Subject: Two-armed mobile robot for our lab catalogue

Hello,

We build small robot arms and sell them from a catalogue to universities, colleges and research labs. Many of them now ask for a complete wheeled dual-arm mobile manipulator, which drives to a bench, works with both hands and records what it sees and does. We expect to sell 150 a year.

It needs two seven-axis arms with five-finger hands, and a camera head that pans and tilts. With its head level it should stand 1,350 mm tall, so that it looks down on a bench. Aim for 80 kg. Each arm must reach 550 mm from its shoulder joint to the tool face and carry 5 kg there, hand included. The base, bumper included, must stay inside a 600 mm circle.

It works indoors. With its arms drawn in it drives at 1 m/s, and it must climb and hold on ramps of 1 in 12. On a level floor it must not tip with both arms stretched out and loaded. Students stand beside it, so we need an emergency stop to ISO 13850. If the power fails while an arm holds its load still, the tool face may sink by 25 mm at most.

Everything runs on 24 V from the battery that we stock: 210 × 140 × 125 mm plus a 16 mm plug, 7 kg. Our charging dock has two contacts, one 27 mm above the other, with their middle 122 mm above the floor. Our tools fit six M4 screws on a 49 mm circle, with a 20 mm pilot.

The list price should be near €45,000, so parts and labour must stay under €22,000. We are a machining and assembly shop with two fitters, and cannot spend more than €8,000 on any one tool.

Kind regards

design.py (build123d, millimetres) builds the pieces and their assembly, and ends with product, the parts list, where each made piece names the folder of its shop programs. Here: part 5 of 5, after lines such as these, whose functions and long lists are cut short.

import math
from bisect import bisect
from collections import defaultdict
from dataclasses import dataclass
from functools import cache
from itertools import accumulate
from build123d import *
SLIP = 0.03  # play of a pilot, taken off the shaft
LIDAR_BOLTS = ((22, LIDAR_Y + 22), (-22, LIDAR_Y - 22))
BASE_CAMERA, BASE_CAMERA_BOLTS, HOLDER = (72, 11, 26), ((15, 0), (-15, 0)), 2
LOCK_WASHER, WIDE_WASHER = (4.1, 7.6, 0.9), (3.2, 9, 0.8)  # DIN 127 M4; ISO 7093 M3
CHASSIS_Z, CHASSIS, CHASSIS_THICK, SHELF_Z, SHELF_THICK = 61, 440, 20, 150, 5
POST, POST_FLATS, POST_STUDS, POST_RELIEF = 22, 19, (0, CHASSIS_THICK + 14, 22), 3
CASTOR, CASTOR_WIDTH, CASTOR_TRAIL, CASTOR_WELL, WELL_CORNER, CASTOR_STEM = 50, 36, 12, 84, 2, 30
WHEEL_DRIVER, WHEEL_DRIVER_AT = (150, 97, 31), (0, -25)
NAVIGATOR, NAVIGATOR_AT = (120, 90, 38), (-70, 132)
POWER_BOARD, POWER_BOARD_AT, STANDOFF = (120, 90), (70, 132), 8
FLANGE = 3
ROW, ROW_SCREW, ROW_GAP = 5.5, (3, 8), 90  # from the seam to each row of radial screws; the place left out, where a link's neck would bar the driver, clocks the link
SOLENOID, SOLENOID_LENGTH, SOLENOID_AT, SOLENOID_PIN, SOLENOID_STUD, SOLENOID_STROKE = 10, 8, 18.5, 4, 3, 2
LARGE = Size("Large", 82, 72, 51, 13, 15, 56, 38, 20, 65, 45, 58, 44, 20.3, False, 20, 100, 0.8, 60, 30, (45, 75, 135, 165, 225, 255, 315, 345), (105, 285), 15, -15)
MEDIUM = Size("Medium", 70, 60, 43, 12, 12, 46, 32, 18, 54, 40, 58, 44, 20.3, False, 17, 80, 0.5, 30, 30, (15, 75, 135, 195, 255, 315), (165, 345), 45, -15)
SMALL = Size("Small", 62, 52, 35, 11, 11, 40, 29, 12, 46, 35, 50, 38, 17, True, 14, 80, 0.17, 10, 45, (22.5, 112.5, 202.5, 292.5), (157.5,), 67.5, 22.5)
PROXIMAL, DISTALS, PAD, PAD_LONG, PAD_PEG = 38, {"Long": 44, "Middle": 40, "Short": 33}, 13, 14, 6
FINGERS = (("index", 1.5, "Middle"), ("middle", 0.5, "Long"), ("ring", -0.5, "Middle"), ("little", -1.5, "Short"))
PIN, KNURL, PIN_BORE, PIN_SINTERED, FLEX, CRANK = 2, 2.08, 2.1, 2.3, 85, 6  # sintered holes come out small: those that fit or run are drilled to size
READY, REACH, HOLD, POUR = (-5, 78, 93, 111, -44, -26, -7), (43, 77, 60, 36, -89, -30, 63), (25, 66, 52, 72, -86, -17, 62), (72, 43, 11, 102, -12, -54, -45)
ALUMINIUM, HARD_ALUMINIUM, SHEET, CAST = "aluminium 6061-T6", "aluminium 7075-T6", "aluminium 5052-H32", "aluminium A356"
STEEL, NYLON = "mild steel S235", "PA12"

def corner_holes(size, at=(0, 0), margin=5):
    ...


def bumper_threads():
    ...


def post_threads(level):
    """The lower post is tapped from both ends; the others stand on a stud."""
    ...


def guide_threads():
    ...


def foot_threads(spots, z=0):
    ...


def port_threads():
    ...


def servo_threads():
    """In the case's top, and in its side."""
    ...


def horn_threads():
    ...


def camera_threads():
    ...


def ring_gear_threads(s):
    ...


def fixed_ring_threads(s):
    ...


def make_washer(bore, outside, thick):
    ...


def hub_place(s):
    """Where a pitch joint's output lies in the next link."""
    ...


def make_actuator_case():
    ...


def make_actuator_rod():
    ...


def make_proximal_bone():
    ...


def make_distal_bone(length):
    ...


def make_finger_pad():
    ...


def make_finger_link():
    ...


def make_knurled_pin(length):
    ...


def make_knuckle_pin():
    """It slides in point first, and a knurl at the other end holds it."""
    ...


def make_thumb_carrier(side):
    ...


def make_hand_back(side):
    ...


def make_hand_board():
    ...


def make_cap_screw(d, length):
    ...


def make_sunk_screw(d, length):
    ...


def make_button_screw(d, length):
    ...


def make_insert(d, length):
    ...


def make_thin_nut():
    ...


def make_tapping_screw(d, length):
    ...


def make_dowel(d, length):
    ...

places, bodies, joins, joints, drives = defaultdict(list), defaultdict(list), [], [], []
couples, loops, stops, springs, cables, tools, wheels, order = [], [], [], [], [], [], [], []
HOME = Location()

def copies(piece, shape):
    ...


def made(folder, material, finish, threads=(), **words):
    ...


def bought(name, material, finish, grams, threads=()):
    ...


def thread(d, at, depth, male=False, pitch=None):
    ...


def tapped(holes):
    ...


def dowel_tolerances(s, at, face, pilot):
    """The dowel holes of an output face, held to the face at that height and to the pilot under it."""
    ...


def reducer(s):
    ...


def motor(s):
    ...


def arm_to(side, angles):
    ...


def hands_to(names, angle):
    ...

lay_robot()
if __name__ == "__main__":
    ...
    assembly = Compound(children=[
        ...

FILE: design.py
        *copies("Right hand back", make_hand_back(1)),  # Right hand back
        *copies("Right thumb carrier", make_thumb_carrier(1)),  # Right thumb carrier
        *copies("Proximal bone", make_proximal_bone()),  # Proximal bone
        *copies("Long distal bone", make_distal_bone(DISTALS["Long"])),  # Long distal bone
        *copies("Middle distal bone", make_distal_bone(DISTALS["Middle"])),  # Middle distal bone
        *copies("Short distal bone", make_distal_bone(DISTALS["Short"])),  # Short distal bone
        *copies("Finger pad", make_finger_pad()),  # Finger pad
        *copies("Finger link", make_finger_link()),  # Finger link
        *copies("Knuckle pin", make_knuckle_pin()),  # Knuckle pin
        *copies("Pin 2x16", make_dowel(PIN, 16)),  # Pin 2x16
        *copies("Knurled pin 2x8", make_knurled_pin(8)),  # Knurled pin 2x8
        *copies("Knurled pin 2x16", make_knurled_pin(16)),  # Knurled pin 2x16
        *copies("Knurled pin 2x24", make_knurled_pin(24)),  # Knurled pin 2x24
        *copies("Knurled pin 2x30", make_knurled_pin(30)),  # Knurled pin 2x30
        *copies("Finger actuator case", make_actuator_case()),  # Finger actuator case
        *copies("Finger actuator rod", make_actuator_rod()),  # Finger actuator rod
        *copies("Hand controller", make_hand_board()),  # Hand controller
        *copies("Screw M2x8", make_cap_screw(2, 8)),  # Screw M2x8
        *copies("Screw M2.5x8", make_cap_screw(2.5, 8)),  # Screw M2.5x8
        *copies("Screw M2.5x35", make_cap_screw(2.5, 35)),  # Screw M2.5x35
        *copies("Screw M2.5x40", make_cap_screw(2.5, 40)),  # Screw M2.5x40
        *copies("Screw M2.5x45", make_cap_screw(2.5, 45)),  # Screw M2.5x45
        *copies("Screw M3x6", make_cap_screw(3, 6)),  # Screw M3x6
        *copies("Screw M3x8", make_cap_screw(3, 8)),  # Screw M3x8
        *copies("Screw M3x10", make_cap_screw(3, 10)),  # Screw M3x10
        *copies("Screw M3x12", make_cap_screw(3, 12)),  # Screw M3x12
        *copies("Screw M4x6", make_cap_screw(4, 6)),  # Screw M4x6
        *copies("Screw M4x10", make_cap_screw(4, 10)),  # Screw M4x10
        *copies("Screw M4x12", make_cap_screw(4, 12)),  # Screw M4x12
        *copies("Screw M5x10", make_cap_screw(5, 10)),  # Screw M5x10
        *copies("Screw M5x16", make_cap_screw(5, 16)),  # Screw M5x16
        *copies("Screw M6x16", make_cap_screw(6, 16)),  # Screw M6x16
        *copies("Screw M6x25", make_cap_screw(6, 25)),  # Screw M6x25
        *copies("Screw M8x40", make_cap_screw(8, 40)),  # Screw M8x40
        *copies("Screw M10x25", make_cap_screw(10, 25)),  # Screw M10x25
        *copies("Countersunk screw M2x6", make_sunk_screw(2, 6)),  # Countersunk screw M2x6
        *copies("Countersunk screw M3x8", make_sunk_screw(*ROW_SCREW)),  # Countersunk screw M3x8
        *copies("Countersunk screw M5x10", make_sunk_screw(5, 10)),  # Countersunk screw M5x10
        *copies("Countersunk screw M8x30", make_sunk_screw(8, 30)),  # Countersunk screw M8x30
        *copies("Countersunk screw M10x20", make_sunk_screw(10, 20)),  # Countersunk screw M10x20
        *copies("Tapping screw 2.9x9.5", make_tapping_screw(2.9, 9.5)),  # Tapping screw 2.9x9.5
        *copies("Tapping screw 2.9x13", make_tapping_screw(2.9, 13)),  # Tapping screw 2.9x13
        *copies("Button screw M3x6", make_button_screw(3, 6)),  # Button screw M3x6
        *copies("Bright button screw M3x6", make_button_screw(3, 6)),  # Bright button screw M3x6
        *copies("Button screw M6x16", make_button_screw(6, 16)),  # Button screw M6x16
        *copies("Thin nut M10", make_thin_nut()),  # Thin nut M10
        *copies("Wide washer M3", make_washer(*WIDE_WASHER)),  # Wide washer M3
        *copies("Lock washer M4", make_washer(*LOCK_WASHER)),  # Lock washer M4
        *copies("Insert M3", make_insert(3, 4)),  # Insert M3
        *copies("Insert M4", make_insert(4, 4)),  # Insert M4
    ])

    product = {
        "name": "Dual-arm mobile manipulator",
        "yearly": 150,
        "pieces": {
            "Chassis plate": made("chassis_plate", STEEL, "black paint"),
            "Floor plate": made("floor_plate", STEEL, "black paint"),

            "Battery hatch": made("battery_hatch", STEEL, "black paint"),
            "Shelf": made("shelf", STEEL, "black paint"),
            "Deck": made("deck", STEEL, "#1e1c20 paint"),
            "Lower post": made("lower_post", "free-cutting steel 11SMnPb30", "zinc steel", tapped(post_threads(0))),
            "Middle post": made("middle_post", "free-cutting steel 11SMnPb30", "zinc steel", [thread(10, Pos(0, 0, -POST_RELIEF), POST_STUDS[1] - POST_RELIEF, True), *tapped(post_threads(1))]),
            "Upper post": made("upper_post", "free-cutting steel 11SMnPb30", "zinc steel", [thread(10, Pos(0, 0, -POST_RELIEF), POST_STUDS[2] - POST_RELIEF, True), *tapped(post_threads(2))]),
            "Wheel carrier": made("wheel_carrier", ALUMINIUM, "aluminium"),
            "Axle clamp": made("axle_clamp", "steel C45", "zinc steel"),
            "Wheel spring": made("wheel_spring", "spring steel", "blackened steel"),
            "Stop sleeve": made("stop_sleeve", "acetal (POM)", "black plastic"),
            "Guide rod": bought("hardened linear shaft 12 h6 x 125, both ends tapped M6", "hardened shaft steel", "ground steel", 105, tapped(guide_threads())),
            "Ball bush": bought("linear ball bush 12 x 21 x 30, standard, 410 N", "bearing steel", "ground steel", 32),
            "Hub motor stator": bought("hub servo motor 6.5 inch, 24 V 250 W 125 rpm, with encoder, 7 N m spring brake and tyre", "steel", "steel", 1850),
            "Hub motor wheel": bought("hub servo motor 6.5 inch, 24 V 250 W 125 rpm, with encoder, 7 N m spring brake and tyre", "aluminium", "black paint", 1500),
            "Castor stem": bought("low AGV castor, two polyurethane wheels 50, M10 stem, 60 kg", "zinc steel", "zinc steel", 25, [thread(10, Pos(0, 0, CASTOR_STEM), CASTOR_STEM, True)]),
            "Castor hood": bought("low AGV castor, two polyurethane wheels 50, M10 stem, 60 kg", "pa6", "black plastic", 30),
            "Castor wheels": bought("low AGV castor, two polyurethane wheels 50, M10 stem, 60 kg", "pa6", "dark grey plastic", 45),
            "Battery": bought("lithium battery pack 24 V 32 Ah, with 60 A protection, thermistor, on-off input and drawer plug", "steel case", "blue paint", 7000),
            "Battery pad": made("battery_pad", "foam", "black foam"),
            "Battery socket": bought("blind-mate drawer connector, two floating 75 A pins and four signal pins", "plastic", "black plastic", 35),
            "Safety relay": bought("two-channel safety relay 24 V 3 W, monitored reset, two instant contacts and two delayed by 0.8 s", "plastic", "yellow plastic", 235),
            "Contactor": bought("sealed DC contactor 100 A with mirror contact, suppressed coil 24 V 3 W", "plastic", "black plastic", 190),
            "Lidar": bought("scanning lidar 10 m, 24 V 3 W", "plastic", "black plastic", 160, tapped(foot_threads(LIDAR_BOLTS))),
            "Base depth camera": bought("depth camera 0.35 to 2 m, USB 5 V 2 W", "plastic", "black plastic", 40, tapped(foot_threads(BASE_CAMERA_BOLTS))),
            "Camera holder": made("camera_holder", NYLON, "black plastic"),
            "Wheel driver": bought("two-channel hub servo driver 24 V 2 x 15 A, with stop inputs and brake outputs", "aluminium", "black paint", 450, tapped(foot_threads(corner_holes(WHEEL_DRIVER)[:2]))),
            "Navigation computer": bought("fanless navigation computer 24 V 15 W", "aluminium", "aluminium", 600, tapped(foot_threads(corner_holes(NAVIGATOR)[:2]))),
            "Power board": made("power_board", "FR4", "green"),
            "Standoff": bought("hexagon standoff M3 x 8, male and female", "brass", "brass", 2, [thread(3, HOME, SHELF_THICK, True), thread(3, Pos(0, 0, STANDOFF), 6)]),
            "Shelf grommet": bought("snap-in cable grommet for a 24 hole in a 5 panel", "pa6", "black plastic", 1),
            "Bulkhead grommet": bought("snap-in cable grommet for a 24 hole in a 4 panel", "pa6", "black plastic", 1),
            "Harness grommet": bought("snap-in cable grommet for a 50 hole in a 12 panel", "pa6", "black plastic", 1),
            "Drum": made("drum", "HDPE", "white plastic"),
            "Left light strip": made("left_light_strip", NYLON, "#35e8d0 plastic", flexible=True),
            "Right light strip": made("right_light_strip", NYLON, "#35e8d0 plastic", flexible=True),
            "Rear strip": made("rear_strip", NYLON, "#b4b9c4 plastic", flexible=True),
            "LED tape": bought("thin LED tape 8 wide, 24 V 1.5 W", "plastic", "white plastic", 3),
            "Ranger oval": made("ranger_oval", NYLON, "#6e6e78 plastic"),
            "Ultrasonic ranger": bought("MEMS ultrasonic ranging sensor 16 mm with 0.8 sound port, 5 V", "plastic", "black plastic", 3),
            "Bumper": bought("safety edge 20 x 13 on its carrier, bent to order", "rubber on an aluminium carrier", "black rubber", 330, tapped(bumper_threads())),
            "Charging plate": made("charging_plate", NYLON, "white plastic"),
            "Charging contact": made("charging_contact", "brass C360", "nickel"),
            "Cable lug": bought("bare ring terminal 2.5 mm2, M4", "copper, tinned", "tin", 1.2),
            "Foot plate": made("foot_plate", STEEL, "black paint"),
            "Spine": made("spine", "aluminium 6063-T6", "aluminium"),
            "Yoke": made("yoke", ALUMINIUM, "aluminium"),
            "Bulkhead": made("bulkhead", SHEET, "aluminium"),
            "Neck plate": made("neck_plate", SHEET, "aluminium"),
            "Arm dowel": {"bought": "ISO2338 4x12"},
            "Main computer": bought("embedded computer, six cores, 384-core GPU, 8 GB, 12 V 20 W", "aluminium", "black paint", 380),
            "Ethernet switch": bought("five-port Ethernet hub 12 V 3 W", "steel", "dark grey paint", 200),
            "Converter": bought("DC converter 24 V to 12 V 10 A", "aluminium", "aluminium", 250),
            "USB hub": bought("USB hub with servo bus adapter, 12 V 2 W", "aluminium", "black paint", 90),
            "Servo converter": bought("DC converter 24 V to 12 V 5 A, with isolated enable input", "aluminium", "aluminium", 120),
            "Voice unit": bought("voice unit with four microphones and loudspeaker, USB 5 V 3 W", "plastic", "black plastic", 110),
            "Front shell": made("front_shell", "ABS", "white paint"),
            "Rear shell": made("rear_shell", "ABS", "white paint"),
            "Shell block": made("shell_block", NYLON, "white plastic"),
            "Shell boss A": made("shell_boss_a", NYLON, "black plastic"),
            "Shell boss B": made("shell_boss_b", NYLON, "black plastic"),
            "Shell boss C": made("shell_boss_c", NYLON, "black plastic"),
            "Shell boss D": made("shell_boss_d", NYLON, "black plastic"),
            "Shell boss E": made("shell_boss_e", NYLON, "black plastic"),
            "Shell boss F": made("shell_boss_f", NYLON, "black plastic"),
            "Shell boss G": made("shell_boss_g", NYLON, "black plastic"),
            "Left chest trim": made("left_chest_trim", "rubber", "black rubber"),
            "Right chest trim": made("right_chest_trim", "rubber", "black rubber"),
            "Collar": made("collar", NYLON, "black plastic"),
            "Port panel": made("port_panel", NYLON, "#8a8f94 plastic"),
            "Flank plug": bought("snap-in blanking plug for a 16 hole", "pa6", "white plastic", 1),
            "Ethernet socket": bought("panel socket Ethernet with lead", "plastic", "black plastic", 12, tapped(port_threads())),
            "HDMI socket": bought("panel socket HDMI with lead", "plastic", "black plastic", 12, tapped(port_threads())),
            "USB socket": bought("panel socket USB with lead", "plastic", "black plastic", 12, tapped(port_threads())),
            "Stop button body": bought("emergency stop button 22 mm, low 30 mm head, 28 mm deep, twist release, 2 NC", "pa6", "black plastic", 30, [thread(22, Pos(0, 0, -0.5), 13, True, 1.5)]),
            "Stop button head": bought("emergency stop button 22 mm, low 30 mm head, 28 mm deep, twist release, 2 NC", "pa6", "red plastic", 9),
            "Panel nut": bought("panel nut M22 x 1.5", "pa6", "grey plastic", 4, [thread(22, HOME, 5, pitch=1.5)]),
            "Power button body": bought("latching steel push button 22 mm, 5 A, with 12 V ring light", "stainless steel 304", "stainless steel", 29, [thread(22, HOME, 16, True, 1)]),
            "Power button cap": bought("latching steel push button 22 mm, 5 A, with 12 V ring light", "stainless steel 304", "stainless steel", 5),
            "Power button nut": bought("latching steel push button 22 mm, 5 A, with 12 V ring light", "brass", "nickel", 5, [thread(22, HOME, 5, pitch=1)]),
            "Neck servo case": bought("serial bus servo 40 x 51 x 21, 12 V, 2 N m", "plastic", "black plastic", 55, tapped(servo_threads())),
            "Neck servo horns": bought("serial bus servo 40 x 51 x 21, 12 V, 2 N m", "aluminium", "black paint", 10, tapped(horn_threads())),
            "Neck": made("neck", NYLON, "black plastic"),
            "Tilt bracket": made("tilt_bracket", SHEET, "black paint"),
            "Face shell": made("face_shell", NYLON, "white paint"),
            "Rear head shell": made("rear_head_shell", NYLON, "white paint"),
            "Head camera": bought("stereo depth camera 90 x 25 x 25, USB 5 V 3 W", "aluminium", "black paint", 72, tapped(camera_threads())),
            "Arm base": made("arm_base", ALUMINIUM, "white paint"),
            "Arm controller board": made("arm_controller_board", "FR4", "green"),
            "Shoulder": made("shoulder", CAST, "white paint"),
            "Upper arm": made("upper_arm", CAST, "white paint"),
            "Elbow": made("elbow", CAST, "white paint"),
            "Forearm": made("forearm", CAST, "white paint"),
            "Wrist": made("wrist", CAST, "white paint"),
            "Hand link": made("hand_link", CAST, "white paint"),
            "Tool flange": made("tool_flange", ALUMINIUM, "aluminium"),
            "Tool socket": bought("circular connector M8, six poles, with plug", "brass", "nickel", 8, [thread(8, HOME, 9, True, 1)]),
            "Large motor housing": made("large_motor_housing", ALUMINIUM, "aluminium"),
            "Large rear housing": made("large_rear_housing", ALUMINIUM, "aluminium"),
            "Large motor shaft": made("large_motor_shaft", HARD_ALUMINIUM, "aluminium"),
            "Large output shaft": made("large_output_shaft", HARD_ALUMINIUM, "aluminium"),
            "Large shield": made("large_shield", "galvanised steel DX51D", "zinc steel"),
            "Large ring gear": bought(reducer(LARGE), "bearing steel", "bright steel", 135, tapped(ring_gear_threads(LARGE))),
            "Large fixed ring": bought(reducer(LARGE), "bearing steel", "grey steel", 205, tapped(fixed_ring_threads(LARGE))),
            "Large flexspline": bought(reducer(LARGE), "alloy steel", "blackened steel", 15),
            "Large wave generator": bought(reducer(LARGE), "alloy steel", "bright steel", 90),
            "Large stator": bought(motor(LARGE), "laminated steel and copper", "copper", 210),
            "Large rotor": bought(motor(LARGE), "steel ring with neodymium magnets", "nickel", 90),
            "Large face seal": {"bought": "ORING 53x1"},
            "Large band": made("large_band", "silicone", "black rubber"),
            "Large cap ring": {"bought": "ORING 68x1.5"},
            "Large cap": made("large_cap", "acetal (POM)", "black plastic"),
            "Large drive board": made("large_drive_board", "FR4", "green"),
            "Large joint cover": made("large_joint_cover", NYLON, "black plastic"),
            "Medium motor housing": made("medium_motor_housing", ALUMINIUM, "aluminium"),
            "Medium rear housing": made("medium_rear_housing", ALUMINIUM, "aluminium"),
            "Medium motor shaft": made("medium_motor_shaft", HARD_ALUMINIUM, "aluminium"),
            "Medium output shaft": made("medium_output_shaft", HARD_ALUMINIUM, "aluminium"),
            "Medium shield": made("medium_shield", "galvanised steel DX51D", "zinc steel"),
            "Medium ring gear": bought(reducer(MEDIUM), "bearing steel", "bright steel", 88, tapped(ring_gear_threads(MEDIUM))),
            "Medium fixed ring": bought(reducer(MEDIUM), "bearing steel", "grey steel", 118, tapped(fixed_ring_threads(MEDIUM))),
            "Medium flexspline": bought(reducer(MEDIUM), "alloy steel", "blackened steel", 10),
            "Medium wave generator": bought(reducer(MEDIUM), "alloy steel", "bright steel", 60),
            "Medium stator": bought(motor(MEDIUM), "laminated steel and copper", "copper", 125),
            "Medium rotor": bought(motor(MEDIUM), "steel ring with neodymium magnets", "nickel", 58),
            "Medium face seal": {"bought": "ORING 45x1"},
            "Medium band": made("medium_band", "silicone", "black rubber"),
            "Medium cap ring": {"bought": "ORING 56x1.5"},
            "Medium cap": made("medium_cap", "acetal (POM)", "black plastic"),
            "Medium joint cover": made("medium_joint_cover", NYLON, "black plastic"),
            "Small motor housing": made("small_motor_housing", ALUMINIUM, "aluminium"),
            "Small rear housing": made("small_rear_housing", ALUMINIUM, "aluminium"),
            "Small motor shaft": made("small_motor_shaft", HARD_ALUMINIUM, "aluminium"),
            "Small output shaft": made("small_output_shaft", HARD_ALUMINIUM, "aluminium"),
            "Small shield": made("small_shield", "galvanised steel DX51D", "zinc steel"),
            "Small ring gear": bought(reducer(SMALL), "bearing steel", "bright steel", 62, tapped(ring_gear_threads(SMALL))),
            "Small fixed ring": bought(reducer(SMALL), "bearing steel", "grey steel", 88, tapped(fixed_ring_threads(SMALL))),
            "Small flexspline": bought(reducer(SMALL), "alloy steel", "blackened steel", 7),
            "Small wave generator": bought(reducer(SMALL), "alloy steel", "bright steel", 35),
            "Small stator": bought(motor(SMALL), "laminated steel and copper", "copper", 62),
            "Small rotor": bought(motor(SMALL), "steel ring with neodymium magnets", "nickel", 28),
            "Small face seal": {"bought": "ORING 37x1"},
            "Small band": made("small_band", "silicone", "black rubber"),
            "Small cap ring": {"bought": "ORING 48x1.5"},
            "Small cap": made("small_cap", "acetal (POM)", "black plastic"),
            "Small drive board": made("small_drive_board", "FR4", "green"),
            "Tool drive board": made("tool_drive_board", "FR4", "green"),
            "Small joint cover": made("small_joint_cover", NYLON, "black plastic"),
            "Rotor spacer": made("rotor_spacer", ALUMINIUM, "aluminium"),
            "Encoder spacer": made("encoder_spacer", "stainless steel 303", "stainless steel"),
            "Clutch collar": made("clutch_collar", "stainless steel 303", "stainless steel"),
            "Small brake star": made("small_brake_star", "stainless steel 304", "stainless steel"),
            "Small lead guard": made("small_lead_guard", NYLON, "black plastic"),
            "Small clutch spring": bought("wave spring washer 22 x 26, 3.3 free, 40 N at 1.2", "spring steel", "blackened steel", 0.4),
            "Small brake solenoid": bought("brake solenoid, frame 10 x 8 x 8 with ears, 24 ohm, 24 V for 0.1 s and 0.5 W holding, with sprung pin", "steel", "zinc steel", 4.5),
            "Small brake pin": bought("brake solenoid, frame 10 x 8 x 8 with ears, 24 ohm, 24 V for 0.1 s and 0.5 W holding, with sprung pin", "steel", "bright steel", 0.6),
            "Small motor encoder ring": bought("magnetic encoder ring 28, bore 24", "ferrite on steel", "dark grey paint", 2),
            "Brake spacer": made("brake_spacer", "stainless steel 303", "stainless steel"),
            "Brake star": made("brake_star", "stainless steel 304", "stainless steel"),
            "Lead guard": made("lead_guard", NYLON, "black plastic"),
            "Friction washer": bought("bronze friction washer 22 x 26 x 0.5", "phosphor bronze", "bronze", 0.7),
            "Clutch spring": bought("wave spring washer 22 x 26 with shim ends, 5.5 free, 100 N at 3.1", "spring steel", "blackened steel", 1.5),
            "Preload washer": bought("wave spring washer for a 27 bearing, 2.4 free, 40 N at 1", "spring steel", "blackened steel", 0.4),
            "Dowel 3x10": {"bought": "ISO2338 3x10"},
            "Shaft bearing inner ring": bought("thin section ball bearing 6704, 20 x 27 x 4", "bearing steel", "ground steel", 2),
            "Shaft bearing outer ring": bought("thin section ball bearing 6704, 20 x 27 x 4", "bearing steel", "ground steel", 4),
            "Stem bearing inner ring": bought("thin section ball bearing 6701, sealed, 12 x 18 x 4", "bearing steel", "ground steel", 1),
            "Stem bearing outer ring": bought("thin section ball bearing 6701, sealed, 12 x 18 x 4", "bearing steel", "ground steel", 2),
            "Shaft seal": bought("rotary shaft seal 20 x 25 x 2.5, PTFE ring with O-ring", "PTFE", "brown plastic", 1),
            "Key": bought("parallel key 3 x 3 x 8", "steel C45", "steel", 0.5),
            "Brake solenoid": bought("brake solenoid 10 x 8, 24 ohm, 24 V for 0.1 s and 0.5 W holding, with sprung pin", "steel", "zinc steel", 4, [thread(3, Pos(0, 0, SOLENOID_STUD), SOLENOID_STUD, True)]),
            "Brake pin": bought("brake solenoid 10 x 8, 24 ohm, 24 V for 0.1 s and 0.5 W holding, with sprung pin", "steel", "bright steel", 0.6),
            "Motor encoder ring": bought("magnetic encoder ring 30, bore 20", "ferrite on steel", "dark grey paint", 8),
            "Output encoder ring": bought("magnetic encoder ring 21, bore 11", "ferrite on steel", "dark grey paint", 3),
            "Hand adapter": made("hand_adapter", ALUMINIUM, "aluminium"),
            "Left palm": made("left_palm", NYLON, "white plastic"),
            "Left hand back": made("left_hand_back", NYLON, "white plastic"),
            "Left thumb carrier": made("left_thumb_carrier", NYLON, "black plastic"),
            "Right palm": made("right_palm", NYLON, "white plastic"),
            "Right hand back": made("right_hand_back", NYLON, "white plastic"),
            "Right thumb carrier": made("right_thumb_carrier", NYLON, "black plastic"),
            "Proximal bone": made("proximal_bone", NYLON, "#d8d8dc plastic"),
            "Long distal bone": made("long_distal_bone", NYLON, "white plastic"),
            "Middle distal bone": made("middle_distal_bone", NYLON, "white plastic"),
            "Short distal bone": made("short_distal_bone", NYLON, "white plastic"),
            "Finger pad": made("finger_pad", "rubber", "black rubber"),
            "Finger link": made("finger_link", "phosphor bronze", "bronze"),
            "Knuckle pin": made("knuckle_pin", "stainless steel 420", "stainless steel"),
            "Pin 2x16": {"bought": "ISO2338 2x16"},
            "Knurled pin 2x8": bought("hardened hinge pin for plastics 2 x 8, knurled at both ends", "stainless steel 420", "stainless steel", 0.2),
            "Knurled pin 2x16": bought("hardened hinge pin for plastics 2 x 16, knurled at both ends", "stainless steel 420", "stainless steel", 0.4),
            "Knurled pin 2x24": bought("hardened hinge pin for plastics 2 x 24, knurled at both ends", "stainless steel 420", "stainless steel", 0.6),
            "Knurled pin 2x30": bought("hardened hinge pin for plastics 2 x 30, knurled at both ends", "stainless steel 420", "stainless steel", 0.75),
            "Finger actuator case": bought("micro linear servo actuator, 11 stroke, 125 N running, 200 N stalled, 8 V, with force sensor and an eye at each end", "aluminium", "dark grey paint", 21),
            "Finger actuator rod": bought("micro linear servo actuator, 11 stroke, 125 N running, 200 N stalled, 8 V, with force sensor and an eye at each end", "stainless steel", "bright steel", 2),
            "Hand controller": bought("six-channel actuator controller 24 V, CAN", "plastic", "green plastic", 15),
            "Screw M2x8": {"bought": "ISO4762 M2x8"},
            "Screw M2.5x8": {"bought": "ISO4762 M2.5x8"},
            "Screw M2.5x35": {"bought": "ISO4762 M2.5x35"},
            "Screw M2.5x40": {"bought": "ISO4762 M2.5x40"},
            "Screw M2.5x45": {"bought": "ISO4762 M2.5x45"},
            "Screw M3x6": {"bought": "ISO4762 M3x6"},
            "Screw M3x8": {"bought": "ISO4762 M3x8"},
            "Screw M3x10": {"bought": "ISO4762 M3x10"},
            "Screw M3x12": {"bought": "ISO4762 M3x12"},
            "Screw M4x6": {"bought": "ISO4762 M4x6"},
            "Screw M4x10": {"bought": "ISO4762 M4x10"},
            "Screw M4x12": {"bought": "ISO4762 M4x12"},
            "Screw M5x10": {"bought": "ISO4762 M5x10"},
            "Screw M5x16": {"bought": "ISO4762 M5x16"},
            "Screw M6x16": {"bought": "ISO4762 M6x16"},
            "Screw M6x25": {"bought": "ISO4762 M6x25"},
            "Screw M8x40": {"bought": "ISO4762 M8x40"},
            "Screw M10x25": {"bought": "ISO4762 M10x25"},
            "Countersunk screw M2x6": {"bought": "ISO10642 M2x6"},
            "Countersunk screw M3x8": {"bought": "ISO10642 M3x8"},
            "Countersunk screw M5x10": {"bought": "ISO10642 M5x10"},
            "Countersunk screw M8x30": {"bought": "ISO10642 M8x30"},
            "Countersunk screw M10x20": {"bought": "ISO10642 M10x20"},
            "Tapping screw 2.9x9.5": {"bought": "TAPPING 2.9x9.5", "finish": "blackened steel"},
            "Tapping screw 2.9x13": {"bought": "TAPPING 2.9x13", "finish": "blackened steel"},
            "Button screw M3x6": {"bought": "ISO7380 M3x6", "finish": "blackened steel"},
            "Bright button screw M3x6": {"bought": "ISO7380 M3x6", "finish": "stainless steel"},
            "Button screw M6x16": {"bought": "ISO7380 M6x16"},
            "Thin nut M10": {"bought": "ISO4035 M10"},
            "Wide washer M3": bought("large or penny washer ISO7093 M3, 9 x 0.8, zinc steel", "mild steel", "zinc steel", 0.35),
            "Lock washer M4": bought("spring lock washer M4, DIN 127 B, 4.1 x 7.6 x 0.9", "zinc steel", "zinc steel", 0.19),
            "Insert M3": {"bought": "INSERT M3x4"},
            "Insert M4": {"bought": "INSERT M4x4"},
        },
        # Every metal thread takes medium thread locker, which is not listed as a join
        "bodies": bodies, "joins": joins, "joints": joints, "stops": stops, "loops": loops, "couples": couples, "springs": springs,
        "drives": drives, "tools": tools, "order": order,
        "tolerances": {**{s.name + " output shaft": dowel_tolerances(s, HOME, s.face - FLANGE, s.gear - SLIP) for s in (LARGE, MEDIUM, SMALL)},
                       **{link: dowel_tolerances(s, hub_place(s), s.face, s.module + SLIP) for link, s in (("Upper arm", LARGE), ("Forearm", MEDIUM), ("Hand link", SMALL))}},
        "rolls": {"along": [0, -1, 0], "wheels": wheels},
        # Rails
        #   battery, 24 V 32 Ah, switched by the chest button: socket, two 10 mm2 leads and a 50 A plug to the power board's 50 A fuse; charged at 5 A from the two rear contacts, through a diode
        #   drives, 24 V 44 A, with a clamp diode: through both safety contactors, which nothing bridges. Behind them 5 ohms (15 W) and a 1 A fuse precharge the rail, until its own voltage closes the third contactor
        #     Each branch has a blade breaker, smaller than its plugs and leads, that stays open until the operator switches its rail off; so none needs reaching
        #   arms, 24 V 10 A each, 12 A for seconds: a 10 A breaker and a 5 mm lead each; the arm controller measures the current at its shunt and paces its moves to it
        #   tool sockets, 24 V 1.5 A: a 1.5 A fuse on J7's board, 0.35 mm2 leads and two contacts a pole
        #   wheels, 24 V 21 A: 25 A breaker, 30 A plug and 6 mm lead to the wheel driver
        #   head, 24 V 3 A: 5 A breaker and 4 mm lead to the servo converter, which gives the neck servos 12 V 5 A
        #   logic, 24 V 5 A, not cut by the stop: 7.5 A breaker for the navigation computer and the converter; behind it one 0.75 A fuse for the safety relay, and one for the LED tapes
        #     and both arm controllers (in their yellow run leads)
        #   12 V 10 A from the converter: main computer, Ethernet switch and USB hub; 5 V from the USB ports
        # Loads
        #   8 motors of J1 to J4, 28 and 12 A peak in the windings: six transistors and three shunts on the large drive board, three yellow winding ends, each in its duct behind the lead guard
        #   6 motors of J5 to J7, 4 A peak: an 8 A bridge chip on the small or tool drive board, three yellow winding ends behind the small lead guard; without power three transistors short the windings, which slows the star for its pin
        #   14 brake solenoids (J1 to J7), 1 A for 0.1 s, one after another, and then pulsed at 15 %: 2 A low-side switch with diode on each joint's board, blue lead; they drop in without power
        #   28 encoders: two magnetic sensors under each drive board, no cable
        #   drive boards: red power pair (1 mm2, two 6.5 A contacts a pole) and black CAN pair from the arm controller, from joint to joint through each conduit and coil, and on to the tool socket
        #   2 hub motors with encoders and spring brakes, 15 A peak: wheel driver, 6 mm cables through the shelf; CAN from the navigation computer. The brakes close without power
        #   2 neck servos: power from the servo converter, and data only from the USB hub; pan first, then tilt
        #   lidar, base camera, 3 rangers: navigation computer; bumper: the wheel driver's stop input
        #   head camera, voice unit: USB hub; the chest button's ring light, HDMI and USB sockets: main computer
        #   network (blue): switch to both arm controllers, both computers and the rear socket
        #   stop buttons (yellow), front and back: their contacts lie in series in the safety relay's two channels. The relay's instant contacts open both the run line and its return, and either alone stops: the wheel driver and
        #     both arm controllers brake under power, and the servo converter shuts off, so that the head goes limp. 0.8 s later both safety contactors open and all brakes close.
        #     Restarting takes both mirror contacts and the operator's reset, which the navigation computer gives only if it has seen both run lines open. There are no fans.
        #   With a load held out beyond the drum: level floors, and only at a standstill
        "cables": cables,
        "show": [{"move": {**arm_to(-1, READY), "head pan": -50}, "seconds": 1.1},
                 {"move": {**arm_to(1, READY), "head pan": 50, "roll": 400}, "seconds": 1.5},
                 {"move": {**arm_to(-1, REACH), **arm_to(1, REACH), **hands_to(["thumb swing"], 70), "head pan": 0, "head tilt": -25}, "seconds": 1.2},
                 {"move": {**hands_to([name + " finger" for name, *_ in FINGERS], 28), **hands_to(["thumb"], 6)}, "seconds": 0.6},
                 {"move": {**arm_to(-1, POUR), **arm_to(1, HOLD), "head tilt": -15}, "seconds": 1.8}],
        "spec": {"grams": 80000, "size": [None, None, 1350], "volts": 24},
    }
